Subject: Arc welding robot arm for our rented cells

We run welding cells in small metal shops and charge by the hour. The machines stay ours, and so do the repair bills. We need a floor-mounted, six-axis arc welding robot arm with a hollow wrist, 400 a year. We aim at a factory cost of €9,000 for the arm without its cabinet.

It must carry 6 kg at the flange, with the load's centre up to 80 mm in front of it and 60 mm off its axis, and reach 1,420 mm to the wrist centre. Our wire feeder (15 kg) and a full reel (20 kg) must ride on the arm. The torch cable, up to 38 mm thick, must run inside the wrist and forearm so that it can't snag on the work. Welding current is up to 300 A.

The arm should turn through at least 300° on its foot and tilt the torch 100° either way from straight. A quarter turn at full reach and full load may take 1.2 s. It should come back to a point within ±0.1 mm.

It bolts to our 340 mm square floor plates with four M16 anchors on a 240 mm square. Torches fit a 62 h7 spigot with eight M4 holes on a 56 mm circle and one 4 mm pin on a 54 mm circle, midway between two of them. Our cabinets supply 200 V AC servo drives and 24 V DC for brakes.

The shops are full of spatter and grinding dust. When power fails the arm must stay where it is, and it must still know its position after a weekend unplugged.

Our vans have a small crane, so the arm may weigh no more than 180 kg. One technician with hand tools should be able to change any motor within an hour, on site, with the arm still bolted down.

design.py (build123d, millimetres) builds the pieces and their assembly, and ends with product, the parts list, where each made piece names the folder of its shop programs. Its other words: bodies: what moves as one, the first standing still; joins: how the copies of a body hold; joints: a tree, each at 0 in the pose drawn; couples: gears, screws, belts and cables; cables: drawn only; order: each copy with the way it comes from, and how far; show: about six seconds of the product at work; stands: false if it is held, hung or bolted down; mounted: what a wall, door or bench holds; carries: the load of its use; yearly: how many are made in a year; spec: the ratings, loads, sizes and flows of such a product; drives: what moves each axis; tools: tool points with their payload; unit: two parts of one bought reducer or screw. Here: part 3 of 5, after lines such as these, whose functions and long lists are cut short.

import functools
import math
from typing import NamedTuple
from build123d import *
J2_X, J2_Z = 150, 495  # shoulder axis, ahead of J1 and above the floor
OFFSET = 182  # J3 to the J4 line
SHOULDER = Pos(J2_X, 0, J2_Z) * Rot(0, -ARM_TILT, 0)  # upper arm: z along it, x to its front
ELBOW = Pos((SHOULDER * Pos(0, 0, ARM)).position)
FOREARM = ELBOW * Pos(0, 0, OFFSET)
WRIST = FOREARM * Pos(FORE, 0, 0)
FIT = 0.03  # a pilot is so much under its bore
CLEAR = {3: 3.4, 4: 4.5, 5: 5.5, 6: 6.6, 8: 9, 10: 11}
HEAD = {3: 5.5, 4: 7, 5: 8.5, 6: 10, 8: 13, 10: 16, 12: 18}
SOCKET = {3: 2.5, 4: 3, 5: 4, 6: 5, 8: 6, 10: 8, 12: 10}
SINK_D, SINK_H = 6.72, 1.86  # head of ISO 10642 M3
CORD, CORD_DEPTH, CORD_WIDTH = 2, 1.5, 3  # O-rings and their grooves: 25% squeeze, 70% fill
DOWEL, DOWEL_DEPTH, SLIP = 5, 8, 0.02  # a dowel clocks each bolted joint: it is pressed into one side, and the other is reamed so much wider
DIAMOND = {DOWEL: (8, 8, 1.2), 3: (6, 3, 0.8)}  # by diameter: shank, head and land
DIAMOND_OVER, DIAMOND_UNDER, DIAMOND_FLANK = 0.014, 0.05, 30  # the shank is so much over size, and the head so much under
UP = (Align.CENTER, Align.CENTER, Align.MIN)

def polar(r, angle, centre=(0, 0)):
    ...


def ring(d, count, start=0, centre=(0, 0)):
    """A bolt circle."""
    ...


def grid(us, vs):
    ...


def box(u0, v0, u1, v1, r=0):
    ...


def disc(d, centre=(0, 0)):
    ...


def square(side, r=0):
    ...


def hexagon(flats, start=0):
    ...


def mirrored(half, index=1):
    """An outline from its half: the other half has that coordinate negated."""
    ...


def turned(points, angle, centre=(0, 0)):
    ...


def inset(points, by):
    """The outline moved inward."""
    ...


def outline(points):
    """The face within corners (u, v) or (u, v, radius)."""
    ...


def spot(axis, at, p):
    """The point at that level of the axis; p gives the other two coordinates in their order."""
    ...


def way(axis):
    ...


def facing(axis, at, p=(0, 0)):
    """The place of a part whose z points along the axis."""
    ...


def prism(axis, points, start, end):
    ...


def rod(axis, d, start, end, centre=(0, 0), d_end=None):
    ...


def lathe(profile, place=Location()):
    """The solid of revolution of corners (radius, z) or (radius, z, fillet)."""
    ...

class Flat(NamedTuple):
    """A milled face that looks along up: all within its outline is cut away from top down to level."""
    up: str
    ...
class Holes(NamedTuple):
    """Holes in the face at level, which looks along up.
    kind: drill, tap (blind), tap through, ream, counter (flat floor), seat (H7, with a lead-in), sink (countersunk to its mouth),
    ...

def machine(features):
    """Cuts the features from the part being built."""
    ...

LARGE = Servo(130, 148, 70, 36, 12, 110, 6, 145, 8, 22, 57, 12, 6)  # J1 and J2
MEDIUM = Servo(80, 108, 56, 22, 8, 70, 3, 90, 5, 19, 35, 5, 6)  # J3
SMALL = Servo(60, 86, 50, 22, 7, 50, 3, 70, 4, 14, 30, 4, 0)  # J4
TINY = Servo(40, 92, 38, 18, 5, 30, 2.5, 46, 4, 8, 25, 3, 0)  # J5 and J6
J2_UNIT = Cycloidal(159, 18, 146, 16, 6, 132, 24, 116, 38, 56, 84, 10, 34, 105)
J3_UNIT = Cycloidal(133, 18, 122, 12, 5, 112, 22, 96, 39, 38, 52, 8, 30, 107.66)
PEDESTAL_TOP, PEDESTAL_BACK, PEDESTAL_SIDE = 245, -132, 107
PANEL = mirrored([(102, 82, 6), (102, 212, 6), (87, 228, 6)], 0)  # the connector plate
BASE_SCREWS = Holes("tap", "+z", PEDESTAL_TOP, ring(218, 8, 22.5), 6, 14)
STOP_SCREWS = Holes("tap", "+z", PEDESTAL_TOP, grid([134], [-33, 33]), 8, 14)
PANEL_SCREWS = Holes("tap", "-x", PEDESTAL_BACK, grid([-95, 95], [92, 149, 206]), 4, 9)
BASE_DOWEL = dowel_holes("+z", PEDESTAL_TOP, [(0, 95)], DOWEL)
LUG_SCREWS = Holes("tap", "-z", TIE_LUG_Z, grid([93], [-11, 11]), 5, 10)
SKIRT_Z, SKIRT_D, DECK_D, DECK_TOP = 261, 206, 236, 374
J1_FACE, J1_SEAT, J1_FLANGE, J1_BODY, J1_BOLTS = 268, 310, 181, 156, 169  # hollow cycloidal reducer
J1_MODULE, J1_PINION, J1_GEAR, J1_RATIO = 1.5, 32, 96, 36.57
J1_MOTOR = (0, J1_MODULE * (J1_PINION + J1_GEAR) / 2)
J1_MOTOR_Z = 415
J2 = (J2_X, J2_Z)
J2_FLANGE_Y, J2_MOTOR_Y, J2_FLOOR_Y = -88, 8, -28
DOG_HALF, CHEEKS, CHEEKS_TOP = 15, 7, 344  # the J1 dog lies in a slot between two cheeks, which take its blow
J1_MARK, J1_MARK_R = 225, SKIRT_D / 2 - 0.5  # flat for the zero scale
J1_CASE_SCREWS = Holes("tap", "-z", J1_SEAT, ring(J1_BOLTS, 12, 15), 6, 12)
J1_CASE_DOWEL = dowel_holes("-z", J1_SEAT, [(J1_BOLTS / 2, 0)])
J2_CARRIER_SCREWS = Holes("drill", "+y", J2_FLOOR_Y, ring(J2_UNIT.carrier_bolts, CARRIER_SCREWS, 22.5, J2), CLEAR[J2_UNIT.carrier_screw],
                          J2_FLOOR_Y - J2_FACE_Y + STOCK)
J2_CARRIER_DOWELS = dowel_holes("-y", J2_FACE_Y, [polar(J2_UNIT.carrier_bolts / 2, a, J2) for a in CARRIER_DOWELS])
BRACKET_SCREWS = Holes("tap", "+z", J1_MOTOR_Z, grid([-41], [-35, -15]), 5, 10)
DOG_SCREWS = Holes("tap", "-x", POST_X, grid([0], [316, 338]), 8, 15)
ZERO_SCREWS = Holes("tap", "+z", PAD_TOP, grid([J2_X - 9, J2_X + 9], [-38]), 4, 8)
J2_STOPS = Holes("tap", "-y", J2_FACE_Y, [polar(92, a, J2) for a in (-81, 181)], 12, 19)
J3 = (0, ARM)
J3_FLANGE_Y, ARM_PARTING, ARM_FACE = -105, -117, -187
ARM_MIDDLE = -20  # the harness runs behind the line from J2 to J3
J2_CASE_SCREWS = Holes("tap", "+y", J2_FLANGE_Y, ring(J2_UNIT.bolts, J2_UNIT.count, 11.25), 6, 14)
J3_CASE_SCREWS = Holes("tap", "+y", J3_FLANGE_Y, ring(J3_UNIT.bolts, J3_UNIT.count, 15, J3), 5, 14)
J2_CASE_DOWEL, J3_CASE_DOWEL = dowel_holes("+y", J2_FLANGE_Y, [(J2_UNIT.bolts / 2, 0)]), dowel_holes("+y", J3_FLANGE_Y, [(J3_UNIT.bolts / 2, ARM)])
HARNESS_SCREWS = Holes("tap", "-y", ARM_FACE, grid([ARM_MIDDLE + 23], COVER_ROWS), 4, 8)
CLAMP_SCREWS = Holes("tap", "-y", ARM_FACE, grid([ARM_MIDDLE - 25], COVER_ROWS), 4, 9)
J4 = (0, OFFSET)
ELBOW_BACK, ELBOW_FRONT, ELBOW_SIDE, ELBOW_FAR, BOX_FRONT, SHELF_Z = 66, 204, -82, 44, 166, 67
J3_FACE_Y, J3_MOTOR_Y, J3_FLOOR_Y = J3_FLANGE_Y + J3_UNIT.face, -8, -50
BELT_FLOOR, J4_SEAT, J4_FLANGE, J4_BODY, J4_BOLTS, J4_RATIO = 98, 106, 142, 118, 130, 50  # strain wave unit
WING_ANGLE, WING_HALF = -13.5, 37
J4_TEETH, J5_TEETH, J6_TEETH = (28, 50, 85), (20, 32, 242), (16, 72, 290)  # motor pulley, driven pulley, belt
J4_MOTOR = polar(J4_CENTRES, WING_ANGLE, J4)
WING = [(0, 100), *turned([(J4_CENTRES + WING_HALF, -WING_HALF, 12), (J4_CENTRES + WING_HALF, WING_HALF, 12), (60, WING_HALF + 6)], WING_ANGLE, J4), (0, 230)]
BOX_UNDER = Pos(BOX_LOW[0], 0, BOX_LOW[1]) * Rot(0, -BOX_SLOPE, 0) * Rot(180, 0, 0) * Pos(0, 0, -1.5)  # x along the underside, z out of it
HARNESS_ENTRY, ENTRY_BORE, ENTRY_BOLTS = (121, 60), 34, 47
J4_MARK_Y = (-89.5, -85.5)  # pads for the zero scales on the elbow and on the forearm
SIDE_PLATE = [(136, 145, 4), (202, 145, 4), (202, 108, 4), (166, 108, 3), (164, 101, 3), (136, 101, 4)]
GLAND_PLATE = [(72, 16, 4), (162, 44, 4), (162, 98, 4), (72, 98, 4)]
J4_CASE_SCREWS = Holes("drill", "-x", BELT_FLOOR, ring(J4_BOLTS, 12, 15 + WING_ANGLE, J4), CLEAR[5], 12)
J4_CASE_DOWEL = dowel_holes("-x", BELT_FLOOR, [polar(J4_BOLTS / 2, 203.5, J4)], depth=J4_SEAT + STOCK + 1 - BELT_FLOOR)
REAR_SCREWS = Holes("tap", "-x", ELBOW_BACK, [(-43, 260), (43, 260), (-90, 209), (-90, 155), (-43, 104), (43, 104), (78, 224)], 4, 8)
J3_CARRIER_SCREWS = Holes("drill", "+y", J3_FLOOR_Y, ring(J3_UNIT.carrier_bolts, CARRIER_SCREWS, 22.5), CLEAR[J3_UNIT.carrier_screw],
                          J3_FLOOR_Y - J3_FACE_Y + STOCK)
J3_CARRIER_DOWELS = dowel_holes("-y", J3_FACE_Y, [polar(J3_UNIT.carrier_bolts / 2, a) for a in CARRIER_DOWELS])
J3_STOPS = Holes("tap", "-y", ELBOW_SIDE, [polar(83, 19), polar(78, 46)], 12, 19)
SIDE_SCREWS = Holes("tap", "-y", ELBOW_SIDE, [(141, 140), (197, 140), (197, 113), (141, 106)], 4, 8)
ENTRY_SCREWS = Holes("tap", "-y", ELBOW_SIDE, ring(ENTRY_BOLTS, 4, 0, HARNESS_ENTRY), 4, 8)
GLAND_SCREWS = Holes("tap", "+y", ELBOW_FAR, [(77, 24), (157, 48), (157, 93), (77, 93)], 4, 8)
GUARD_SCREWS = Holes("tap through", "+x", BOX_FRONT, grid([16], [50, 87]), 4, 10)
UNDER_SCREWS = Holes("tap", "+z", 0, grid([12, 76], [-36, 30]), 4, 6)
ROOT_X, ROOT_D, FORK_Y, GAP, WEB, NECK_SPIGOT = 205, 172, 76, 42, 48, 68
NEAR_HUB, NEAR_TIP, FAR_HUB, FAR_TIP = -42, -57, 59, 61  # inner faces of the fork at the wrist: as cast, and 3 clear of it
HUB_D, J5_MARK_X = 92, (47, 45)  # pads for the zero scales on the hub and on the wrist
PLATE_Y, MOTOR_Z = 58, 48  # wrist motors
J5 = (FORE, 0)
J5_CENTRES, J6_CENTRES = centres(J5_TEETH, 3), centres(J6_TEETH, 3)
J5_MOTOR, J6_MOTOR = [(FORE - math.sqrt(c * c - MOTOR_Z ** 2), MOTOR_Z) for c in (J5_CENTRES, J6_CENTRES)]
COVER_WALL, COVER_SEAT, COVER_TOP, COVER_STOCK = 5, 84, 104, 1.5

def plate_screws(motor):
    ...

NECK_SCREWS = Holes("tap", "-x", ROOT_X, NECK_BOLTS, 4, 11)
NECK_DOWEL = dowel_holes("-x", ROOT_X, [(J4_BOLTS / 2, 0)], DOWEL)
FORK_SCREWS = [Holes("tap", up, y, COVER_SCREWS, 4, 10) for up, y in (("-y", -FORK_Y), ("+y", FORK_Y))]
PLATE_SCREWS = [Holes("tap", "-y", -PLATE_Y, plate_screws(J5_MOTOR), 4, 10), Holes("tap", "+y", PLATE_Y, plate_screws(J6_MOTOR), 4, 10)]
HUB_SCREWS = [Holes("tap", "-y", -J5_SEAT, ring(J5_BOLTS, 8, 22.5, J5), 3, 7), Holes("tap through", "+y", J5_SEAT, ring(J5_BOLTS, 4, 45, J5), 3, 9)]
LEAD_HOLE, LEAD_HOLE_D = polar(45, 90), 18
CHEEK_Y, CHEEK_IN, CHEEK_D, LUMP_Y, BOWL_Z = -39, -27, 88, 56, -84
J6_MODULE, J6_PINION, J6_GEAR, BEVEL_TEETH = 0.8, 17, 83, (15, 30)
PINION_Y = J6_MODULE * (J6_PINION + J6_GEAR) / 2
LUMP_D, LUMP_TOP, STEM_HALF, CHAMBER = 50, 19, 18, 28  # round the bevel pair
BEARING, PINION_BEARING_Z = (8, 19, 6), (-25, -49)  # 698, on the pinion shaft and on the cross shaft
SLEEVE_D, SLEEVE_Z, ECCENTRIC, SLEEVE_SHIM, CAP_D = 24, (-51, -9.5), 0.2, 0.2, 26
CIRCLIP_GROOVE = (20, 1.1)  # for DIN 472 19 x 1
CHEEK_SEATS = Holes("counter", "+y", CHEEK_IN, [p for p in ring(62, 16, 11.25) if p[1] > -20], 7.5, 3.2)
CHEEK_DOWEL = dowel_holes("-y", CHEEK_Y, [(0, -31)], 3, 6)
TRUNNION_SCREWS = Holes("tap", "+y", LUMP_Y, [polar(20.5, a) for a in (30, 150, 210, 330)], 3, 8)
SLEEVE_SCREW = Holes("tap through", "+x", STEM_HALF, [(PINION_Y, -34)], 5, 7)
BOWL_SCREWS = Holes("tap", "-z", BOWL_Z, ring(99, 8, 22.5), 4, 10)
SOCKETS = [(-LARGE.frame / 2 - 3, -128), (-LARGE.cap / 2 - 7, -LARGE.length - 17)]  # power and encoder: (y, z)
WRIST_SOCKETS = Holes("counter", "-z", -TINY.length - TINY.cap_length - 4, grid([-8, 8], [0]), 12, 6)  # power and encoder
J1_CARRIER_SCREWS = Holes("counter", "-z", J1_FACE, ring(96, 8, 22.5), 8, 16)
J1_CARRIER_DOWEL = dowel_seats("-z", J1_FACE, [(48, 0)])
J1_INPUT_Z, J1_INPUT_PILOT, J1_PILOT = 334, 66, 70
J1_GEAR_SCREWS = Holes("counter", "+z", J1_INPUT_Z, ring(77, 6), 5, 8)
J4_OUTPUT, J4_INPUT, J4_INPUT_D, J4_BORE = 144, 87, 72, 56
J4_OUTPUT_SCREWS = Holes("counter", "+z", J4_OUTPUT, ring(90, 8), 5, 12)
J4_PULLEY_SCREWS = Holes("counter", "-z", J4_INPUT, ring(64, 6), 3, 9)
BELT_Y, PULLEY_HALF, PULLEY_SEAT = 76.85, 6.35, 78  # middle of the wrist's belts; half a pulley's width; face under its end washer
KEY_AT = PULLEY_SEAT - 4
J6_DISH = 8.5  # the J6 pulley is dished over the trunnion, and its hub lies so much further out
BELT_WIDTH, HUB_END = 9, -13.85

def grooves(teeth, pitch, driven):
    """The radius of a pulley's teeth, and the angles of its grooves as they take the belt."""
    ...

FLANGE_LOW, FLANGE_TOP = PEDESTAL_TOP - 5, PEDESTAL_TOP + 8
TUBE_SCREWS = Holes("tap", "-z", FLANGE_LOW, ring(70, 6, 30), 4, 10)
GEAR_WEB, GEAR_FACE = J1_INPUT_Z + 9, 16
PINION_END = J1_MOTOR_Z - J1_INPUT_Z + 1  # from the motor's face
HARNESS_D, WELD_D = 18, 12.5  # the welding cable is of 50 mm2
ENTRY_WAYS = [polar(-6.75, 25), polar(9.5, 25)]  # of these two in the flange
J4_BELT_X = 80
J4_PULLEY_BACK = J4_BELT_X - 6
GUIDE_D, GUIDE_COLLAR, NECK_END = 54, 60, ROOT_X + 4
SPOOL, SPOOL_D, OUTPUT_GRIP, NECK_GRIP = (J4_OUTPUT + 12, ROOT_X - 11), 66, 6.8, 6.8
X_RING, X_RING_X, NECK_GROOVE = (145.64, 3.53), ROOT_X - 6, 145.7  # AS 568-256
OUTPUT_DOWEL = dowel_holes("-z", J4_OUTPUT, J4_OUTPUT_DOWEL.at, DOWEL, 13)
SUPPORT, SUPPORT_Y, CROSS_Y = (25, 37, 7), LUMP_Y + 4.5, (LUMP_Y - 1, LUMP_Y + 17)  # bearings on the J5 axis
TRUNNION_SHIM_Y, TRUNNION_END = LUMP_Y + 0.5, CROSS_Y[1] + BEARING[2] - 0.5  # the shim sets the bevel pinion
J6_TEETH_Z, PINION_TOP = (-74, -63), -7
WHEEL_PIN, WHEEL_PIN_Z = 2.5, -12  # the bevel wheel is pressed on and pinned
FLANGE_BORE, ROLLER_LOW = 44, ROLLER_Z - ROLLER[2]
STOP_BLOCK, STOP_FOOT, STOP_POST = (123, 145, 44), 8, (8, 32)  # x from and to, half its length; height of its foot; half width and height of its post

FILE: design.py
STOP_CUTS = [Flat("+z", STOP_FOOT, STOP_POST[1] + 1, box(111, y0, 157, y1, 11))
             for y0, y1 in ((STOP_POST[0], 56), (-56, -STOP_POST[0]))] + [Holes("drill", "+z", STOP_FOOT, STOP_SCREWS.at, CLEAR[8], STOP_FOOT)]
STOP_PAD, STOP_SLEEVE = (20, 5), 26  # buffers: side and thickness of the J1 pads, diameter of the J2 sleeves


def make_stop_block():
    with BuildPart() as block:
        with Locations((sum(STOP_BLOCK[:2]) / 2, 0)):
            Box(STOP_BLOCK[1] - STOP_BLOCK[0], 2 * STOP_BLOCK[2], STOP_POST[1], align=UP)
        machine(STOP_CUTS)
    return block.part


# ---------------------------------------------------------------- sheet metal, in the flat
class Sheet(NamedTuple):
    """A laser-cut blank; taps are (thread, points); each bend is (a point on its line, direction to its flange, angle), with an inside radius of one thickness;
    each tick is (u, length), engraved from the edge v = 0."""
    thick: float
    points: list
    windows: list = ()
    taps: list = ()
    bends: list = ()
    ticks: list = ()


def holes(d, points):
    return [disc(d, p) for p in points]


def sheet_piece(s):
    with BuildPart() as piece:
        extrude(Face(outline(s.points).outer_wire(), [outline(w).outer_wire() for w in s.windows]), s.thick, dir=(0, 0, 1))
        machine(Holes("tap through", "+z", s.thick, points, d, s.thick) for d, points in s.taps)
        for u, length in s.ticks:
            add(prism("z", box(u - 0.1, -length, u + 0.1, 1), s.thick - 0.3, s.thick), mode=Mode.SUBTRACT)
        for at, heading, angle in s.bends:
            allowance = math.radians(angle) * 1.38 * s.thick
            line = Pos(*at) * Rot(0, 0, heading) * Pos(-allowance / 2, 0)
            flat = line.inverse() * piece.part
            hinge = Axis((0, 0, 2 * s.thick), (0, -1, 0))
            edge = (flat & prism("x", box(-500, -9, 500, 9), -500, 0)).faces().sort_by(Axis.X)[-1]
            flange = (flat & prism("x", box(-500, -9, 500, 9), allowance, 500)).translate((-allowance, 0, 0)).rotate(hinge, angle)
            add(line * prism("x", box(-500, -9, 500, 9), 0, 500), mode=Mode.SUBTRACT)
            add([line * Solid.revolve(edge, angle, hinge), line * flange])
    return piece.part


PLUG, PLUG_HOLES, TERMINAL = (-67, 140), (16, 41.5), (-25, 190)  # size 10 B bulkhead housing: holes 32 x 83, opening 35 x 66
PLUG_SCREWS = grid([PLUG[0] - PLUG_HOLES[0], PLUG[0] + PLUG_HOLES[0]], [PLUG[1] - PLUG_HOLES[1], PLUG[1] + PLUG_HOLES[1]])
BOARD, BOARD_AT, BOARD_HOLES, BOARD_THICK, STANDOFF = (44, 110), (52, 151), grid([-18, 18], [-51, 51]), 1.6, 10
BOARD_SOCKETS = grid([-13], range(-35, 36, 14))  # one for each encoder
CELL = (10, 26)  # the plus pin of the holder for one AA cell
CELL_HOLES = [(CELL[0] + 6, CELL[1] - 2.75), (CELL[0] - 6, CELL[1] - 49.25)]
EARTH, BOX_EARTH, UNDER_EARTH = (-20, 104), (92, 80), (34, -21)  # earth studs in the connector plate, the gland plate and the under plate
BOARD_SCREWS = [(BOARD_AT[0] + u, BOARD_AT[1] + v) for u, v in BOARD_HOLES]
HATCH_SCREWS, BUSH_SQUARE = grid([BOARD_AT[0] - 30, BOARD_AT[0] + 30], [BOARD_AT[1] - 41, BOARD_AT[1] + 41]), 19
CONNECTOR_PLATE = Sheet(4, PANEL,
                        [box(PLUG[0] - 17.5, PLUG[1] - 33, PLUG[0] + 17.5, PLUG[1] + 33, 2), turned(square(BUSH_SQUARE + 0.3, 1), 0, TERMINAL),
                         turned(box(-24, -57, 24, 57, 2), 0, BOARD_AT), *holes(CLEAR[4], [*PANEL_SCREWS.at, EARTH])],
                        [(4, PLUG_SCREWS + HATCH_SCREWS)])
HATCH = Sheet(3, turned(box(-36, -63, 36, 63, 4), 0, BOARD_AT), holes(CLEAR[4], HATCH_SCREWS), [(3, BOARD_SCREWS)])  # it carries the battery board
RATING_PLATE = Sheet(1, box(-128, 134, -72, 210, 3))
DOG = Sheet(8, mirrored([(11, 263, 3), (DOG_HALF, 304, 20), (DOG_HALF, 351, 3)], 0), holes(CLEAR[8], DOG_SCREWS.at))
ZERO_PLATE = Sheet(2, [(J2_X - 17, -29, 2), (J2_X - 17, -66, 2), (J2_X + 17, -66, 2), (J2_X + 17, -29, 2)],
                   [*holes(CLEAR[4], ZERO_SCREWS.at), box(J2_X - 1.55, -63, J2_X + 1.55, -52, 1.55)])  # a pin of 3 drops through its slot into the arm's lug
ZERO_SCALE = Sheet(1, box(-8, -10, 8, 0, 1), ticks=[(u, 7 if u == 0 else 4) for u in range(-6, 7, 3)])  # two face each other across a joint at its zero
# The cables are tied low in the pedestal and on the turret; between, they wind up through the pedestal and the J1 tube, and twist over 0.55 m
TIE_Y, TIE_Z, LEAD_TIE, LOW_TIE, TIE_WIDTH = -66, 447, (-21, 470), (50, 0, 30), 4.8
TIE_NECK = mirrored([(13, 3.5, 1), (9, 3.5, 1), (9, -3.5, 1), (13, -3.5, 1), (13, -8, 1)], 0)
UPRIGHT = J1_MOTOR_Z - 51.5  # a height on the bracket's upright, taken from this, is its place in the flat

HARNESS_BRACKET = Sheet(3, [(-35, -8, 3), (-35, -42, 3), (-64, -42, 2), *turned(TIE_NECK, 0, (UPRIGHT - TIE_Z, TIE_Y)), (UPRIGHT - TIE_Z - 13, LEAD_TIE[0] - 13, 2),
                            *turned(TIE_NECK, -90, (UPRIGHT - LEAD_TIE[1], LEAD_TIE[0]))], holes(CLEAR[5], BRACKET_SCREWS.at), (), [((-54.25, -20), 180, 90)])
BASE_BRACKET = Sheet(3, [(102, 20, 3), (102, -24, 3), (LOW_TIE[0] - 13, -24, 3), *turned(TIE_NECK, 180, LOW_TIE[:2]), (LOW_TIE[0] + 13, -10, 2), (85, -10, 2), (85, 20, 3)],
                     holes(CLEAR[5], LUG_SCREWS.at))
PINION_WASHER = Sheet(4, disc(30), [disc(CLEAR[6])])
PRESSURE_RING = Sheet(3, disc(MEDIUM.pilot - 1), [disc(J3_UNIT.sleeve + 4), *holes(J3_CARRIER_SCREWS.d, J3_CARRIER_SCREWS.at)])  # spreads the load of eight heads
TRUNNION_SHIM = Sheet(TRUNNION_SHIM_Y - LUMP_Y, disc(LUMP_D), [disc(CHAMBER + 0.4), *holes(CLEAR[3], TRUNNION_SCREWS.at)])  # picked from 0.3 to 0.7
# Each tie holds a bracket's neck, or the lead post, and the cables on it
TOP_BUNDLE = [(-57, TIE_Z - 9), (-16, TIE_Z - 9, 8.9), (-16, TIE_Z + 9, 8.9), (-57, TIE_Z + 9)]
LEAD_BUNDLE = [(-57, LEAD_TIE[0] - 9), (-39, LEAD_TIE[0] - 9, 6), (-39, LEAD_TIE[0] + 9, 6), (-57, LEAD_TIE[0] + 9)]
LOW_BUNDLE = [(-19, -9, 6), (-2, -22, 9), (12, -19, 8), (18.5, -9), (18.5, 9), (7, 16, 3), (-11, 16, 5), (-19, 2, 5)]
COIL_BUNDLE = [(-3.5, -2.1), (0, -4.1), (4, -5, 2), (13.6, -5, 2.5), (13.6, 5, 2.5), (4, 5, 2), (0, 4.1), (-3.5, 2.1)]
TAB, COVER_ENDS = 21, (141, 479)
HARNESS_COVER = Sheet(2, [(-52, COVER_ENDS[0], 3), (ARM_MIDDLE - TAB, COVER_ENDS[0], 1), (ARM_MIDDLE - TAB, 100, 3), (ARM_MIDDLE + TAB, 100, 3),
                            (ARM_MIDDLE + TAB, COVER_ENDS[0], 1), (12, COVER_ENDS[0], 3),
                            (9, 190, 100), (9, 430, 100), (12, COVER_ENDS[1], 3), (ARM_MIDDLE + TAB, COVER_ENDS[1], 1), (ARM_MIDDLE + TAB, 526, 3),
                            (ARM_MIDDLE - TAB, 526, 3), (ARM_MIDDLE - TAB, COVER_ENDS[1], 1), (-52, COVER_ENDS[1], 3)],
                      [*holes(CLEAR[4], HARNESS_SCREWS.at + CLAMP_SCREWS.at), *holes(4, grid([ARM_MIDDLE - 16, ARM_MIDDLE + 16], [110, 516]))], (),
                      [((0, COVER_ENDS[0] - 4), -90, 30), ((0, COVER_ENDS[1] + 4), 90, 30)])
REAR_PLATE = Sheet(2, [(-46, 266, 14), (-96, 213, 20), (-96, 151, 20), (-46, 98, 14), (46, 98, 8), (53, 105, 6), *inset(WING, 1)[1:3], (90, 204, 6), (90, 220, 6),
                       (46, 266, 14)],
                   [disc(GUIDE_D + 2, J4), *holes(CLEAR[4], REAR_SCREWS.at)])
LEAD_POST, POST_LENGTH, COIL_TIE_Y = (164, 122), 50, -35  # on a flush stud in the side plate: the outer end of the wrist leads' coil is tied to it
SIDE_COVER = Sheet(2, SIDE_PLATE, holes(CLEAR[4], SIDE_SCREWS.at))
STUD_HOLE = Holes("ream", "+z", SIDE_COVER.thick, [LEAD_POST], 4, SIDE_COVER.thick + 1)
GLANDS, GLAND_D, GROMMET_WAYS = [(93, 54), (114, 57), (138, 68)], 16, (-2.6, 2.6)
SOCKET_KEY = [(-10, -10, 10), (10, -10, 10), (10, 10, 6), (-10, 10, 10)]  # the feeder's socket can't turn in its hole
GLAND_COVER = Sheet(2, GLAND_PLATE, [*holes(CLEAR[4], [*GLAND_SCREWS.at, BOX_EARTH]), *holes(GLAND_D, GLANDS[:2]), turned(inset(SOCKET_KEY, -0.15), 0, GLANDS[2])])
# The harness ends in a block of eight sockets on the under plate, and comes out with it
SOCKET_BLOCK, BLOCK_HEIGHT, BLOCK_SCREWS = (23, 4, 65, 20), 27, grid([29, 59], [14])
BLOCK_PLUGS, BLOCK_PLUG, BLOCK_REACH = grid([29, 39, 49, 59], [-8, -20]), box(-4.5, -5.5, 4.5, 5.5, 1), 14
UNDER_COVER = Sheet(2, box(6, -41, 82, 42, 4), [*holes(CLEAR[4], [*UNDER_SCREWS.at, UNDER_EARTH]), *holes(CLEAR[3], BLOCK_SCREWS)])
GUARD_ANGLE, GUARD_FROM = 38, (38, 42)
GUARD = Sheet(2, [(9, 42, 3), *turned([(0, 0), (18, 0), (18, -52, 4), (104, -52, 4), (104, 9, 4), (69, 37, 4)], GUARD_ANGLE, GUARD_FROM), (50, 93, 6), (9, 93, 3)],
              holes(CLEAR[4], GUARD_SCREWS.at), (),
              [(polar(5, GUARD_ANGLE - 90, GUARD_FROM), GUARD_ANGLE - 90, 90)])
NUT_PLATE = Sheet(4, box(-29.5, -29.5, 29.5, 29.5, 6), [disc(50)], [(4, ring(SMALL.bolts, 4, 45))])
MOTOR_PLATE = Sheet(4, [(-21, 21, 4), (-21, -42, 4), (-8, -62, 4), (8, -62, 4), (21, -42, 4), (21, 21, 4)],
                    [disc(TINY.pilot + 0.3), *[box(x - 4, z - MOTOR_Z - 2.25, x + 4, z - MOTOR_Z + 2.25, 2.25) for x, z in plate_screws((0, 0))]],
                    [(4, ring(TINY.bolts, 4, 45))])


def make_connector_plate():
    return sheet_piece(CONNECTOR_PLATE)


def make_battery_hatch():
    return sheet_piece(HATCH)


def make_zero_scale():
    return sheet_piece(ZERO_SCALE)


def make_j3_pressure_ring():
    return sheet_piece(PRESSURE_RING)


def make_trunnion_shim():
    return sheet_piece(TRUNNION_SHIM)


def make_rating_plate():
    return sheet_piece(RATING_PLATE)


def make_stop_dog():
    return sheet_piece(DOG)


def make_zero_plate():
    return sheet_piece(ZERO_PLATE)


def make_harness_bracket():
    return sheet_piece(HARNESS_BRACKET)


def make_base_bracket():
    return sheet_piece(BASE_BRACKET)


def make_pinion_washer():
    return sheet_piece(PINION_WASHER)


def make_harness_cover():
    return sheet_piece(HARNESS_COVER)


def make_rear_plate():
    return sheet_piece(REAR_PLATE)


def make_side_plate():
    with BuildPart() as plate:
        add(sheet_piece(SIDE_COVER))
        machine([STUD_HOLE])
    return plate.part


def make_gland_plate():
    return sheet_piece(GLAND_COVER)


def make_under_plate():
    return sheet_piece(UNDER_COVER)


def flipped(s):
    """The same blank, seen from its other side."""
    flip = lambda points: [(-p[0], *p[1:]) for p in points]
    return s._replace(points=flip(s.points), windows=[flip(w) for w in s.windows], bends=[(flip([at])[0], 180 - heading, angle) for at, heading, angle in s.bends])


def make_cable_guard():
    return sheet_piece(flipped(GUARD))


def make_nut_plate():
    return sheet_piece(NUT_PLATE)


def make_motor_plate():
    return sheet_piece(MOTOR_PLATE)


def make_battery_board():
    with BuildPart() as board:
        Box(*BOARD, BOARD_THICK, align=UP)
        with Locations(*BOARD_HOLES):
            Hole(1.6)
        with Locations(*CELL_HOLES):
            Hole(1.32)
    return board.part


# ---------------------------------------------------------------- standard parts
def socket(size, top, depth):
    return prism("z", hexagon(size), top - depth, top + 1)


@functools.cache
def screw(kind, d, length):
    r, head, tip = d / 2, HEAD[d] / 2, min(0.12 * d, 0.6)
    shank = [(0, -length), (r - tip, -length), (r, tip - length)]
    crown, key = {"ISO4762": ([(r, 0), (head, 0), (head, 0.9 * d), (0.9 * head, d), (0, d)], SOCKET[d]),
                  "ISO7380": ([(r, 0), (0.95 * d, 0), (0.95 * d, 0.08 * d), (0.7 * d, 0.55 * d, 0.5 * d), (0, 0.55 * d)], 0.625 * d),
                  "ISO10642": ([(r, -SINK_H), (SINK_D / 2, 0), (0, 0)], 2),
                  "ISO4026": ([(r, 0), (0, 0)], d / 2)}[kind]
    with BuildPart() as piece:
        add(lathe(shank + crown))
        add(socket(key, crown[-1][1], 0.5 * d), mode=Mode.SUBTRACT)
    return piece.part


@functools.cache
def dowel(d):
    """A diamond pin: its round shank lies below z = 0, and its head bears on two lands that look along y."""
    shank, head, land = DIAMOND[d]
    r, top, lead = (d + DIAMOND_OVER) / 2, (d - DIAMOND_UNDER) / 2, 0.1 * d
    edge, slope = math.sqrt(top ** 2 - (land / 2) ** 2), math.tan(math.radians(DIAMOND_FLANK))
    flanks = [(0, edge + land / 2 / slope), (land / 2 + edge * slope, 0)]
    with BuildPart() as pin:
        add(lathe([(0, 0), (top, 0), (top, head - lead), (top - lead, head), (0, head)]))
        add(prism("z", flanks + turned(flanks, 180), 0, head), mode=Mode.INTERSECT)
        add(lathe([(0, -shank), (r - lead, -shank), (r, lead - shank), (r, 0), (0, 0)]))
    return pin.part


SPRING_PIN_L, SPRING_PIN_WALL, SPRING_PIN_CHAMFER, SPRING_PIN_SLOT = 12, 0.5, 0.5, 0.3  # ISO 8752


def make_wheel_pin():
    with BuildPart() as pin:
        with Locations((0, 0, -SPRING_PIN_L / 2)):
            Cylinder(WHEEL_PIN / 2, SPRING_PIN_L)
            chamfer(pin.edges().filter_by(GeomType.CIRCLE), SPRING_PIN_CHAMFER, 0.5 * SPRING_PIN_WALL)
            Cylinder(WHEEL_PIN / 2 - SPRING_PIN_WALL, SPRING_PIN_L, mode=Mode.SUBTRACT)
        with Locations((0, -WHEEL_PIN / 2, -SPRING_PIN_L / 2)):
            Box(SPRING_PIN_SLOT, WHEEL_PIN, SPRING_PIN_L, mode=Mode.SUBTRACT)
    return pin.part


def hex_nut(d, flats, height):
    with BuildPart() as nut:
        add(prism("z", hexagon(flats), 0, height))
        Hole(d / 2)
    return nut.part


def make_socket_plug():
    with BuildPart() as plug:
        add(lathe([(0, -8), (4.5, -8), (5, -7.5), (5, 0), (0, 0)]))
        add(socket(5, 0, 4), mode=Mode.SUBTRACT)
    return plug.part


def cable_tie(inside):
    """A tie drawn tight round that outline, with its head between the last and the first corner."""
    u, v = inside[0][0], (inside[0][1] + inside[-1][1]) / 2
    with BuildPart() as band:
        add([prism("z", inset(inside, -1.3), -TIE_WIDTH / 2, TIE_WIDTH / 2), prism("z", box(u - 6, v - 3, u - 0.5, v + 3, 0.5), -3.5, 3.5)])
        add(prism("z", inside, -5, 5), mode=Mode.SUBTRACT)
    return band.part


def make_standoff():
    with BuildPart() as post:
        add([prism("z", hexagon(5.5), 0, STANDOFF), rod("z", 3, -3, 0)])
        add(rod("z", 3, STANDOFF - 6, STANDOFF), mode=Mode.SUBTRACT)
    return post.part


def make_lead_post():
    with BuildPart() as post:
        add(prism("z", hexagon(7, 30), 0, POST_LENGTH))
        add(rod("z", 4, 0, 12), mode=Mode.SUBTRACT)
    return post.part


def make_lead_stud():
    return lathe([(0, 0), (2.02, 0), (2.02, 2), (2, 2), (2, 9.5), (1.55, 10), (0, 10)])


def bearing_rings(size, share=0.33):
    """The inner and the outer ring of a bearing that stands on z = 0, its rolling parts drawn with the outer one, which slides into its seat."""
    r, big, width = size[0] / 2, (size[1] - FIT) / 2, size[2]
    race = r + share * (big - r)
    middle = [(race, 0.3 * width), (race - 0.3, 0.5 * width), (race, 0.7 * width)]
    inner = lathe([(r, 0), (race, 0), *middle, (race, width), (r, width)])
    outer = lathe([(big, 0), (big - share * (big - r), 0), (big - share * (big - r), 0.3), (race + 0.03, 0.3), *[(a + 0.03, z) for a, z in middle],
                   (race + 0.03, width - 0.3),
                   (big - share * (big - r), width - 0.3), (big - share * (big - r), width), (big, width)])
    return inner, outer


def lip_seal(shaft, bore, width):
    r, h = shaft / 2, (bore - shaft) / 2 + 0.125  # its rubber jacket is 0.25 over the bore
    return lathe([(r + h * a, width * b) for a, b in ((0.3, 0), (0.93, 0), (1, 0.1), (1, 1), (0.74, 1), (0.72, 0.3), (0.42, 0.3), (0.42, 0.9), (0.22, 0.92), (0, 0.72),
                                                      (0.22, 0.3))])


def make_x_ring():
    r, cord = NECK_GROOVE / 2, X_RING[1]
    lobes = [(0.5, 0.5, 0.18), (0.38, 0, 0), (0.5, -0.5, 0.18), (0, -0.38, 0), (-0.5, -0.5, 0.18), (-0.38, 0, 0), (-0.5, 0.5, 0.18), (0, 0.38, 0)]
    return lathe([(r + cord * (0.5 + 1.08 * a), 1.08 * cord * b, cord * c) for a, b, c in lobes])


def make_v_ring():
    """It is stretched over the tube, and its lip runs on the face z = 7."""
    r = GUIDE_D / 2 - 0.6
    return lathe([(r, 0), (r + 3.4, 0), (r + 5.4, 3.6), (r + 2.2, 4), (r + 5.6, 6.6), (r + 5.2, 7.1), (r, 4.4)])


def make_wrist_cap():
    r = CAP_D / 2 + 0.125
    return lathe([(0, 0), (r, 0), (r, -3.5), (r - 0.5, -4), (r - 1.8, -4), (r - 1.8, -1.2), (0, -1.2)])


def o_ring(bore):
    return Solid.make_torus(bore / 2 + CORD / 2, CORD / 2)


def make_circlip():
    r = CIRCLIP_GROOVE[0] / 2
    with BuildPart() as clip:
        with BuildSketch():
            Circle(r)
            Circle(r - 2, mode=Mode.SUBTRACT)
            Rectangle(5, r, align=(Align.CENTER, Align.MAX), mode=Mode.SUBTRACT)
            with Locations(*grid([-4.3, 4.3], [-6.6])):
                Circle(2)
                Circle(1, mode=Mode.SUBTRACT)
        extrude(amount=1)
    return clip.part


def make_pulley_key():
    return prism("x", box(-1 + FIT, KEY_AT - 3, 1 - FIT, KEY_AT + 3, 0.95), 2.8, 4.8)


def washer(bore, d, thick):
    return lathe(box(bore / 2, 0, d / 2, thick))


LUG_THICK, LUG_REACH, LOCK_THICK = 0.8, 15, 0.5


def make_earth_lug():
    with BuildPart() as lug:
        add([prism("z", box(-4, -4, 7, 4, 3.9), 0, LUG_THICK), rod("x", 4.6, 6, LUG_REACH, (0, 2.3))])
        add([rod("z", 4.3, -1, 2), rod("x", 3, 7, LUG_REACH, (0, 2.3))], mode=Mode.SUBTRACT)
    return lug.part


def make_eye_bolt():
    with BuildPart() as eye:
        add(lathe([(0, -17), (5, -17), (5, 0), (12.5, 0), (12.5, 3), (9, 8), (0, 8)]))
        add(Solid.make_torus(17.5, 4.9, Plane((0, 0, 22.5), x_dir=(0, 0, 1), z_dir=(0, 1, 0))))
    return eye.part


def make_grease_plug():
    with BuildPart() as plug:
        add(lathe([(0, -7), (4.5, -7), (5, -6.5), (5, 0), (6.5, 0), (6.5, 2.5), (6, 3), (0, 3)]))
        add(socket(5, 3, 4), mode=Mode.SUBTRACT)
    return plug.part


HOSE_D, CLIP_REACH = 18, 18
CLIP_MIDDLE = (CLIP_REACH, HOSE_D / 2 + 2.8)


def make_clip_band():
    with BuildPart() as band:
        add([rod("y", HOSE_D + 5.6, -6, 6, CLIP_MIDDLE), prism("z", box(-6, -6, CLIP_REACH, 6, 4), 0, 1.6)])
        add([rod("y", HOSE_D + 4, -8, 8, CLIP_MIDDLE), rod("z", CLEAR[4], -1, 3)], mode=Mode.SUBTRACT)
    return band.part


def make_clip_rubber():
    return lathe([(HOSE_D / 2, -8), (HOSE_D / 2 + 2.7, -8), (HOSE_D / 2 + 2.7, -6), (HOSE_D / 2 + 2, -6), (HOSE_D / 2 + 2, 6), (HOSE_D / 2 + 2.7, 6),
                  (HOSE_D / 2 + 2.7, 8), (HOSE_D / 2, 8)], facing("+y", 0, CLIP_MIDDLE))


def rubber_insert(section, ways):
    """A slit seal that grips each of its leads, given as (diameter, place)."""
    with BuildPart() as insert:
        add(lathe(section))
        add([rod("z", 0.96 * d, -10, 10, at) for d, at in ways], mode=Mode.SUBTRACT)
    return insert.part


def make_grommet():
    r = GLAND_D / 2
    return rubber_insert([(0, -4), (r + 1.75, -4, 1), (r + 1.75, -2), (r, -2), (r, 0), (r + 1.75, 0), (r + 1.75, 2, 1), (0, 2)], [(4.5, (0, v)) for v in GROMMET_WAYS])


def make_harness_bush():
    """It shuts the elbow's box round the harness and the welding cable."""
    return rubber_insert(box(0, 0, ENTRY_BORE / 2 + 0.75, 8), zip((HARNESS_D, WELD_D), ENTRY_WAYS))


WRIST_LEAD_D, LEAD_WAYS = 5, grid([-3, 3], [-3, 3])


def make_lead_bush():
    """It holds the inner end of the wrist leads' coil in the J4 neck."""
    return rubber_insert(box(0, 0, LEAD_HOLE_D / 2 + 0.6, 9), [(WRIST_LEAD_D, at) for at in LEAD_WAYS])


SOCKET_TAIL = -24


def make_feeder_socket():
    """A bayonet socket for the feeder's welding cable, in an insulating body."""
    with BuildPart() as outlet:
        add([prism("z", hexagon(23), 0, 4), rod("z", 20, 4, 16), prism("z", SOCKET_KEY, -1.8, 0), rod("z", 20, -10, -1.8), rod("z", 15, SOCKET_TAIL, -10)])
        add([rod("z", 13, -6, 17), rod("z", 10, SOCKET_TAIL - 1, -10)], mode=Mode.SUBTRACT)
    return outlet.part


def make_elbow_socket():
    with BuildPart() as block:
        add(prism("z", box(*SOCKET_BLOCK, 1), 0, -BLOCK_HEIGHT))
        add([prism("y", turned(inset(BLOCK_PLUG, 1), 0, at), 0, SOCKET_BLOCK[1] + 5) for at in BLOCK_PLUGS], mode=Mode.SUBTRACT)
        add([rod("z", 3, 0, -8, at) for at in BLOCK_SCREWS], mode=Mode.SUBTRACT)
    return block.part


def make_elbow_plug():
    with BuildPart() as plug:
        add([prism("z", BLOCK_PLUG, 0, BLOCK_REACH), prism("z", inset(BLOCK_PLUG, 1), -5, 0)])
    return plug.part


def make_connector():
    """A bulkhead housing of size 10 B with its insert and two latches."""
    with BuildPart() as housing:
        add([prism("z", box(-21.5, -46.5, 21.5, 46.5, 4), 0, 4), prism("z", box(-21.5, -36.5, 21.5, 36.5, 5), 4, 27), prism("z", box(-16.5, -32, 16.5, 32, 2), -14, 0)])
        add(prism("z", box(-17.5, -32.5, 17.5, 32.5, 3), 20, 30), mode=Mode.SUBTRACT)
        add([rod("z", 2.5, 20, 26, p) for p in grid([-9, -3, 3, 9], range(-25, 26, 10))])
        add([rod("z", CLEAR[4], -1, 5, (u - PLUG[0], v - PLUG[1])) for u, v in PLUG_SCREWS], mode=Mode.SUBTRACT)
        for side in (-1, 1):
            lever = [(side * v, z, r) for v, z, r in ((20, 9, 3), (44, 9, 3), (52, 38, 3), (48, 44, 2), (34, 29, 4), (20, 26, 3))]
            add([prism("x", lever, x, x + 1.5) for x in (-23, 21.5)])
            add(rod("x", 5, -22, 22, (side * 48.5, 38.5)))
    return housing.part


# The welding current runs from the brass stud through two brass nuts into the lug between them; the spring washer only holds the bushes.
# The stud's square neck and the square bushes keep the flag from turning
BUSH_FLANGE, STUD_SQUARE, STUD_NECK, STUD_LENGTH, SPRING_THICK, NUT_THICK, WELD_LUG_THICK, WELD_LUG_END = 3, 13, 9.5, 33, 2.5, 6, 4, (20, 0, 32)


def make_weld_terminal():
    """A stud with a flag for the cable from the welding source."""
    with BuildPart() as terminal:
        add([rod("z", 12, -STUD_LENGTH, 0), prism("z", square(STUD_SQUARE, 1.5), -STUD_NECK, 0), rod("z", 22, 0, 4),
             prism("x", [(-6, 3, 2), (31, 3, 3), (31, 32, 3), (8, 32, 3), (8, 16, 4), (-6, 11, 2)], -2, 2)])
        add(rod("x", 10.5, -3, 3, (19, 21)), mode=Mode.SUBTRACT)
    return terminal.part


def make_terminal_bush():
    with BuildPart() as bush:
        add([rod("z", 32, 0, BUSH_FLANGE), prism("z", square(BUSH_SQUARE, 1.5), -1.9, 0)])
        add(prism("z", square(STUD_SQUARE + 0.1, 1), -5, 5), mode=Mode.SUBTRACT)
    return bush.part


def make_weld_lug():
    reach, _, height = WELD_LUG_END
    with BuildPart() as lug:
        add([prism("z", [(-11, -11, 11), (reach + 2, -11, 2), (reach + 2, 11, 2), (-11, 11, 11)], 0, WELD_LUG_THICK), rod("z", 14, 0, height, (reach, 0))])
        add([rod("z", 13, -1, 5), rod("z", 10, 12, height, (reach, 0))], mode=Mode.SUBTRACT)
    return lug.part


# ---------------------------------------------------------------- places
def meshed(place, teeth, mate, mate_teeth, contact):
    """The place turned about its z until the teeth of its mate stand in its gaps at the contact."""
    def seen(frame):
        p = (frame.inverse() * Pos(contact)).position
        return math.degrees(math.atan2(p.Y, p.X)), Plane(frame).z_dir.cross(contact - frame.position)
    (a, tangent), (b, mate_tangent) = seen(place), seen(mate)
    pitches = a * teeth / 360 - 0.5 - math.copysign(1, tangent.dot(mate_tangent)) * b * mate_teeth / 360
    return place * Rot(0, 0, (pitches - round(pitches)) * 360 / teeth)


def belt_frame(link, up, at, motor, driven):
    """In the middle of a belt, on its motor's axis, with x toward the driven pulley."""
    origin = spot(up, at, motor)
    return link * Location(Plane(origin, x_dir=spot(up, at, driven) - origin, z_dir=way(up)))


def on(link, places):
    return [link * p for p in places]


J1_MOTOR_AT = facing("-z", J1_MOTOR_Z, J1_MOTOR) * Rot(0, 0, 180)
J1_INPUT_AT = meshed(Location(), J1_GEAR, J1_MOTOR_AT, J1_PINION, Vector(0, J1_MODULE * J1_GEAR / 2, J1_INPUT_Z))
J2_MOTOR_AT, J2_UNIT_AT, J2_CARRIER_AT = facing("-y", J2_MOTOR_Y, J2), SHOULDER * facing("+y", J2_FLANGE_Y), facing("+y", J2_FLANGE_Y, J2)
J3_MOTOR_AT, J3_UNIT_AT, J3_CARRIER_AT = ELBOW * facing("-y", J3_MOTOR_Y) * Rot(0, 0, 90), SHOULDER * facing("+y", J3_FLANGE_Y, J3), ELBOW * facing("+y", J3_FLANGE_Y)
J2_GEAR_LENGTH, J3_GEAR_LENGTH = 122, 105
J4_AXIS, J5_AXIS = ELBOW * facing("+x", 0, J4), WRIST * facing("+y", 0)
J4_BELT_AT = belt_frame(ELBOW, "-x", J4_BELT_X, J4_MOTOR, J4)
J4_MOTOR_AT = J4_BELT_AT * Pos(0, 0, J4_BELT_X - J4_SEAT)
J4_INPUT_AT = J4_AXIS * Rot(0, 0, 180 + WING_ANGLE - 2 * grooves(J4_TEETH, 5, 1)[1][0])
J5_BELT_AT, J6_BELT_AT = belt_frame(FOREARM, "-y", -BELT_Y, J5_MOTOR, J5), belt_frame(FOREARM, "+y", BELT_Y, J6_MOTOR, J5)
J5_MOTOR_AT, J6_MOTOR_AT = FOREARM * facing("-y", -PLATE_Y, J5_MOTOR), FOREARM * facing("+y", PLATE_Y, J6_MOTOR) * Rot(0, 0, 180)
J5_ROTOR_AT, J6_ROTOR_AT = (frame * Pos(0, 0, PLATE_Y - BELT_Y) for frame in (J5_BELT_AT, J6_BELT_AT))
J5_PULLEY_AT, J6_PULLEY_AT = J5_BELT_AT * Pos(J5_CENTRES, 0), J6_BELT_AT * Pos(J6_CENTRES, 0)
BEVEL_PINION_AT = J6_PULLEY_AT * Pos(0, 0, PINION_Y - BELT_Y)
BEVEL_WHEEL_AT = meshed(WRIST * facing("-z", 0, (0, PINION_Y)) * Rot(0, 0, -90), BEVEL_TEETH[1], BEVEL_PINION_AT, BEVEL_TEETH[0],
                        (WRIST * Pos(0, PINION_Y + J6_MODULE * BEVEL_TEETH[1] / 2, -J6_MODULE * BEVEL_TEETH[0] / 2)).position)
PINION_SHAFT_AT = BEVEL_WHEEL_AT * Rot(180, 0, 0)
FLANGE_AT = meshed(WRIST, J6_GEAR, PINION_SHAFT_AT, J6_PINION, (WRIST * Pos(0, J6_MODULE * J6_GEAR / 2, J6_TEETH_Z[0])).position)
SUPPORT_AT, ROLLER_AT = J5_AXIS * Pos(0, 0, SUPPORT_Y), WRIST * Pos(0, 0, ROLLER_LOW)
CROSS_BEARINGS_AT = [J5_AXIS * Pos(0, 0, y) for y in CROSS_Y]
PINION_BEARINGS_AT = [WRIST * Pos(0, PINION_Y, z) for z in PINION_BEARING_Z]
PANEL_Y = PEDESTAL_BACK - CONNECTOR_PLATE.thick
CLIPS_AT = on(SHOULDER, CLAMP_SCREWS.places(HARNESS_COVER.thick))
POWER_PLUG, ENCODER_PLUG = (22, 40), (18, 34)  # diameter and reach
POWER_PLUGS_AT, ENCODER_PLUGS_AT = ([frame * facing("-y", y, (0, z)) * Rot(0, 0, turn) for frame, turn in ((J1_MOTOR_AT, 0), (J2_MOTOR_AT, 180))] for y, z in SOCKETS)
STUDS_AT = [facing("-x", PANEL_Y, EARTH), ELBOW * facing("+y", ELBOW_FAR + GLAND_COVER.thick, BOX_EARTH),
            ELBOW * BOX_UNDER * facing("+z", UNDER_COVER.thick, UNDER_EARTH)]
LUGS_AT = [facing("+x", PEDESTAL_BACK + LOCK_THICK, EARTH), ELBOW * facing("-y", ELBOW_FAR - LOCK_THICK, BOX_EARTH),
           ELBOW * BOX_UNDER * facing("-z", -LOCK_THICK, UNDER_EARTH)]
TERMINAL_AT = facing("+x", PEDESTAL_BACK + BUSH_FLANGE, TERMINAL)
WELD_LUG_AT = TERMINAL_AT * Pos(0, 0, SPRING_THICK + NUT_THICK) * Rot(0, 0, 180)
BOARD_X = PANEL_Y + STANDOFF
LOW_TIE_AT = Location(Plane(LOW_TIE, x_dir=(0, 0, -1), z_dir=(0, 1, 0)))
GLANDS_AT = [ELBOW * facing("+y", ELBOW_FAR + GLAND_COVER.thick, p) for p in GLANDS]
BLOCK_PLUGS_AT = [ELBOW * BOX_UNDER * facing("-y", SOCKET_BLOCK[1], p) for p in BLOCK_PLUGS]
WRIST_PLUG = (10, 20)
WRIST_PLUGS_AT = [frame * p * Rot(0, 0, 90) for frame in (J5_MOTOR_AT, J6_MOTOR_AT) for p in WRIST_SOCKETS.places()]
KEYS_AT = [J5_PULLEY_AT * Pos(0, 0, -BELT_Y), J6_PULLEY_AT * Pos(0, 0, J6_DISH - BELT_Y)]
END_WASHERS_AT = [frame * Pos(0, 0, PULLEY_SEAT) for frame in KEYS_AT]
STOP_PADS_AT = [facing(up, y, (sum(STOP_BLOCK[:2]) / 2, PEDESTAL_TOP + STOP_POST[1] - STOP_PAD[0] / 2 - 0.5)) for up, y in (("-y", -STOP_POST[0]), ("+y", STOP_POST[0]))]
PLATE_WASHERS_AT = [p for screws in PLATE_SCREWS for p in on(FOREARM, screws.places(MOTOR_PLATE.thick))]


def scale_at(link, at, normal, toward):
    """The place of a zero scale on a face, with the edge of its ticks toward the joint."""
    return link * Location(Plane(at, x_dir=way(toward).cross(way(normal)), z_dir=way(normal)))


def out_of(places):
    return [p * Rot(180, 0, 0) for p in places]

SCALES = [  # a pair each for J1, J4 and J5, with the piece that it is glued to
    ("Base flange", scale_at(Rot(0, 0, J1_MARK), (J1_MARK_R + 1.5, 0, FLANGE_TOP), "+z", "-x")), ("Turret", scale_at(Rot(0, 0, J1_MARK), (J1_MARK_R, 0, SKIRT_Z), "+x", "-z")),
    ("Elbow housing", scale_at(ELBOW, (ELBOW_FRONT, J4_MARK_Y[0], OFFSET), "-y", "+x")), ("Forearm", scale_at(FOREARM, (ROOT_X, J4_MARK_Y[1], 0), "-y", "-x")),
    ("Forearm", scale_at(WRIST, (J5_MARK_X[0], NEAR_HUB, 0), "+x", "+y")), ("Wrist housing", scale_at(WRIST, (J5_MARK_X[1], CHEEK_Y, 0), "+x", "-y"))]
DOWELS = {  # diameter, the piece that it is pressed into, a frame on its pilot's axis, and its places on that piece's face
    "Base dowel": (DOWEL, "Pedestal", Location(), BASE_DOWEL.places()),
    "J1 carrier dowel": (DOWEL, "J1 reducer carrier", Location(), J1_CARRIER_DOWEL.places()),
    "J1 case dowel": (DOWEL, "J1 reducer case", Location(), out_of(J1_CASE_DOWEL.places())),
    "J2 carrier dowel": (DOWEL, "J2 reducer carrier", SHOULDER, out_of(J2_CARRIER_DOWELS.places())),
    "J2 case dowel": (DOWEL, "J2 reducer case", SHOULDER, on(SHOULDER, out_of(J2_CASE_DOWEL.places()))),
    "J3 case dowel": (DOWEL, "J3 reducer case", ELBOW, on(SHOULDER, out_of(J3_CASE_DOWEL.places()))),
    "J3 carrier dowel": (DOWEL, "J3 reducer carrier", ELBOW, on(ELBOW, out_of(J3_CARRIER_DOWELS.places()))),
    "J4 case dowel": (DOWEL, "J4 reducer case", FOREARM, on(ELBOW, J4_CASE_DOWEL.places(BELT_FLOOR - J4_SEAT))),
    "J4 output dowel": (DOWEL, "J4 neck", FOREARM, on(J4_AXIS, OUTPUT_DOWEL.places(-1))),  # sunk, to stay off the floor of the reducer's hole
    "Neck dowel": (DOWEL, "Forearm", FOREARM, on(FOREARM, NECK_DOWEL.places())),
    "J5 dowel": (CHEEK_DOWEL.d, "Wrist housing", WRIST, on(WRIST, CHEEK_DOWEL.places()))}


def flange_screws(frame, m):
    return [frame * facing("-z", -m.flange, p) for p in ring(m.bolts, 4, 45)]


def set_screw(frame, flat, z, length):
    return [frame * facing("+x", flat + length, (0, z))]


CAP, BUTTON, SUNK, GRUB = "ISO4762", "ISO7380", "ISO10642", "ISO4026"
# Cap screws are of class 12.9 (the bright ones with zinc flake), button and countersunk screws of 10.9.
# All but the earth studs go in with medium thread locker, which also seals those that reach a grease room.
SCREWS = {  # standard, thread, length, places
    "Panel screw": (BUTTON, 4, 10, PANEL_SCREWS.places(CONNECTOR_PLATE.thick)),
    "Connector screw": (CAP, 4, 8, [facing("-x", PANEL_Y - 4, p) for p in PLUG_SCREWS]),
    "Earth screw": (BUTTON, 4, 10, STUDS_AT),
    "Board screw": (BUTTON, 3, 6, [facing("+x", BOARD_X + BOARD_THICK, p) for p in BOARD_SCREWS]),
    "Hatch screw": (BUTTON, 4, 8, [facing("-x", PANEL_Y - HATCH.thick, p) for p in HATCH_SCREWS]),
    "Base bracket screw": (CAP, 5, 12, LUG_SCREWS.places(BASE_BRACKET.thick)),
    "Stop block screw": (CAP, 8, 20, STOP_SCREWS.places(STOP_FOOT)),
    "Base screw": (CAP, 6, 20, BASE_SCREWS.places(FLANGE_TOP - PEDESTAL_TOP)),
    "Tube screw": (CAP, 4, 12, TUBE_SCREWS.places(4)),
    "J1 carrier screw": (CAP, 8, 40, J1_CARRIER_SCREWS.places(J1_FACE - FLANGE_LOW)),
    "J1 case screw": (CAP, 6, 30, J1_CASE_SCREWS.places(20)),
    "Centre gear screw": (CAP, 5, 16, on(J1_INPUT_AT, J1_GEAR_SCREWS.places(GEAR_WEB - J1_INPUT_Z))),
    "J1 pinion screw": (CAP, 6, 40, [J1_MOTOR_AT * Pos(0, 0, PINION_END + PINION_WASHER.thick)]),
    "J1 motor screw": (CAP, 8, 25, flange_screws(J1_MOTOR_AT, LARGE)),
    "Dog screw": (CAP, 8, 20, DOG_SCREWS.places(DOG.thick)),
    "Bracket screw": (CAP, 5, 10, BRACKET_SCREWS.places(HARNESS_BRACKET.thick)),
    "Zero plate screw": (CAP, 4, 8, ZERO_SCREWS.places(ZERO_PLATE.thick)),
    "J2 stop screw": (CAP, 12, 16, J2_STOPS.places()),
    "J2 carrier screw": (CAP, J2_UNIT.carrier_screw, 35, J2_CARRIER_SCREWS.places()),
    "J2 case screw": (CAP, 6, 30, on(SHOULDER, J2_CASE_SCREWS.places(J2_UNIT.thick))),
    "J2 gear screw": (CAP, 6, 80, [J2_MOTOR_AT * Pos(0, 0, J2_GEAR_LENGTH)]),
    "J2 motor screw": (CAP, 8, 25, flange_screws(J2_MOTOR_AT, LARGE)),
    "Harness screw": (BUTTON, 4, 8, on(SHOULDER, HARNESS_SCREWS.places(HARNESS_COVER.thick))),
    "Clip screw": (BUTTON, 4, 10, [p * Pos(0, 0, 1.6) for p in CLIPS_AT]),
    "J3 case screw": (CAP, 5, 30, on(SHOULDER, J3_CASE_SCREWS.places(J3_UNIT.thick))),
    "J3 carrier screw": (CAP, J3_UNIT.carrier_screw, 35, on(ELBOW, J3_CARRIER_SCREWS.places(PRESSURE_RING.thick))),
    "J3 gear screw": (CAP, 6, 80, [J3_MOTOR_AT * Pos(0, 0, J3_GEAR_LENGTH)]),
    "J3 motor screw": (CAP, 5, 20, flange_screws(J3_MOTOR_AT, MEDIUM)),
    "J3 stop screw": (CAP, 12, 16, on(ELBOW, J3_STOPS.places())),
    "J4 motor screw": (CAP, 4, 20, flange_screws(J4_MOTOR_AT, SMALL)),
    "J4 set screw": (GRUB, 3, 6, set_screw(J4_BELT_AT, SMALL.shaft / 2 - 0.5, HUB_END + 3.75, 6)),
    "J4 case screw": (CAP, 5, 20, on(ELBOW, J4_CASE_SCREWS.places())),
    "J4 pulley screw": (CAP, 3, 20, on(J4_INPUT_AT, J4_PULLEY_SCREWS.places(J4_INPUT - J4_PULLEY_BACK))),
    "J4 output screw": (CAP, 5, 16, on(J4_AXIS, J4_OUTPUT_SCREWS.places(OUTPUT_GRIP))),
    "Neck screw": (CAP, 4, 16, on(FOREARM, NECK_SCREWS.places(NECK_GRIP))),
    "Rear plate screw": (BUTTON, 4, 8, on(ELBOW, REAR_SCREWS.places(REAR_PLATE.thick))),
    "Side plate screw": (BUTTON, 4, 8, on(ELBOW, SIDE_SCREWS.places(SIDE_COVER.thick))),
    "Gland plate screw": (BUTTON, 4, 8, on(ELBOW, GLAND_SCREWS.places(GLAND_COVER.thick))),
    "Under plate screw": (BUTTON, 4, 6, on(ELBOW * BOX_UNDER, UNDER_SCREWS.places(UNDER_COVER.thick))),
    "Socket screw": (BUTTON, 3, 8, [ELBOW * BOX_UNDER * Pos(*p, UNDER_COVER.thick) for p in BLOCK_SCREWS]),
    "Guard screw": (BUTTON, 4, 8, on(ELBOW, GUARD_SCREWS.places(GUARD.thick))),
    "Harness flange screw": (BUTTON, 4, 10, on(ELBOW, ENTRY_SCREWS.places(4))),
    "J5 motor screw": (CAP, 4, 10, flange_screws(J5_MOTOR_AT, TINY)),
    "J6 motor screw": (CAP, 4, 10, flange_screws(J6_MOTOR_AT, TINY)),
    "J5 set screw": (GRUB, 3, 4, set_screw(J5_BELT_AT, TINY.shaft / 2 - 0.5, HUB_END + 3.75, 4)),
    "J6 set screw": (GRUB, 3, 4, set_screw(J6_BELT_AT, TINY.shaft / 2 - 0.5, HUB_END + 3.75, 4)),
    "Motor plate screw": (CAP, 4, 12, [p * Pos(0, 0, 0.8) for p in PLATE_WASHERS_AT]),
    "Pulley screw": (BUTTON, 3, 8, [p * Pos(0, 0, 1) for p in END_WASHERS_AT]),
    "J5 case screw": (CAP, 3, 10, on(FOREARM, HUB_SCREWS[0].places(5))),
    "Bearing ring screw": (CAP, 3, 8, on(FOREARM, HUB_SCREWS[1].places(3))),
    "Near cover screw": (CAP, 4, 16, on(FOREARM, FORK_SCREWS[0].places(COVER_SEAT - FORK_Y))),
    "Far cover screw": (CAP, 4, 16, on(FOREARM, FORK_SCREWS[1].places(COVER_SEAT - FORK_Y))),
    "Cheek screw": (CAP, 3, 16, on(WRIST, CHEEK_SEATS.places(-CHEEK_SEATS.depth))),
    "Trunnion screw": (SUNK, 3, 10, on(WRIST, TRUNNION_SCREWS.places(3.5))),
    "Sleeve screw": (GRUB, 5, 5, [WRIST * facing("+x", ECCENTRIC + SLEEVE_D / 2 + 5, SLEEVE_SCREW.at[0])]),
    "Wrist cover screw": (CAP, 4, 16, on(WRIST, BOWL_SCREWS.places(8))),
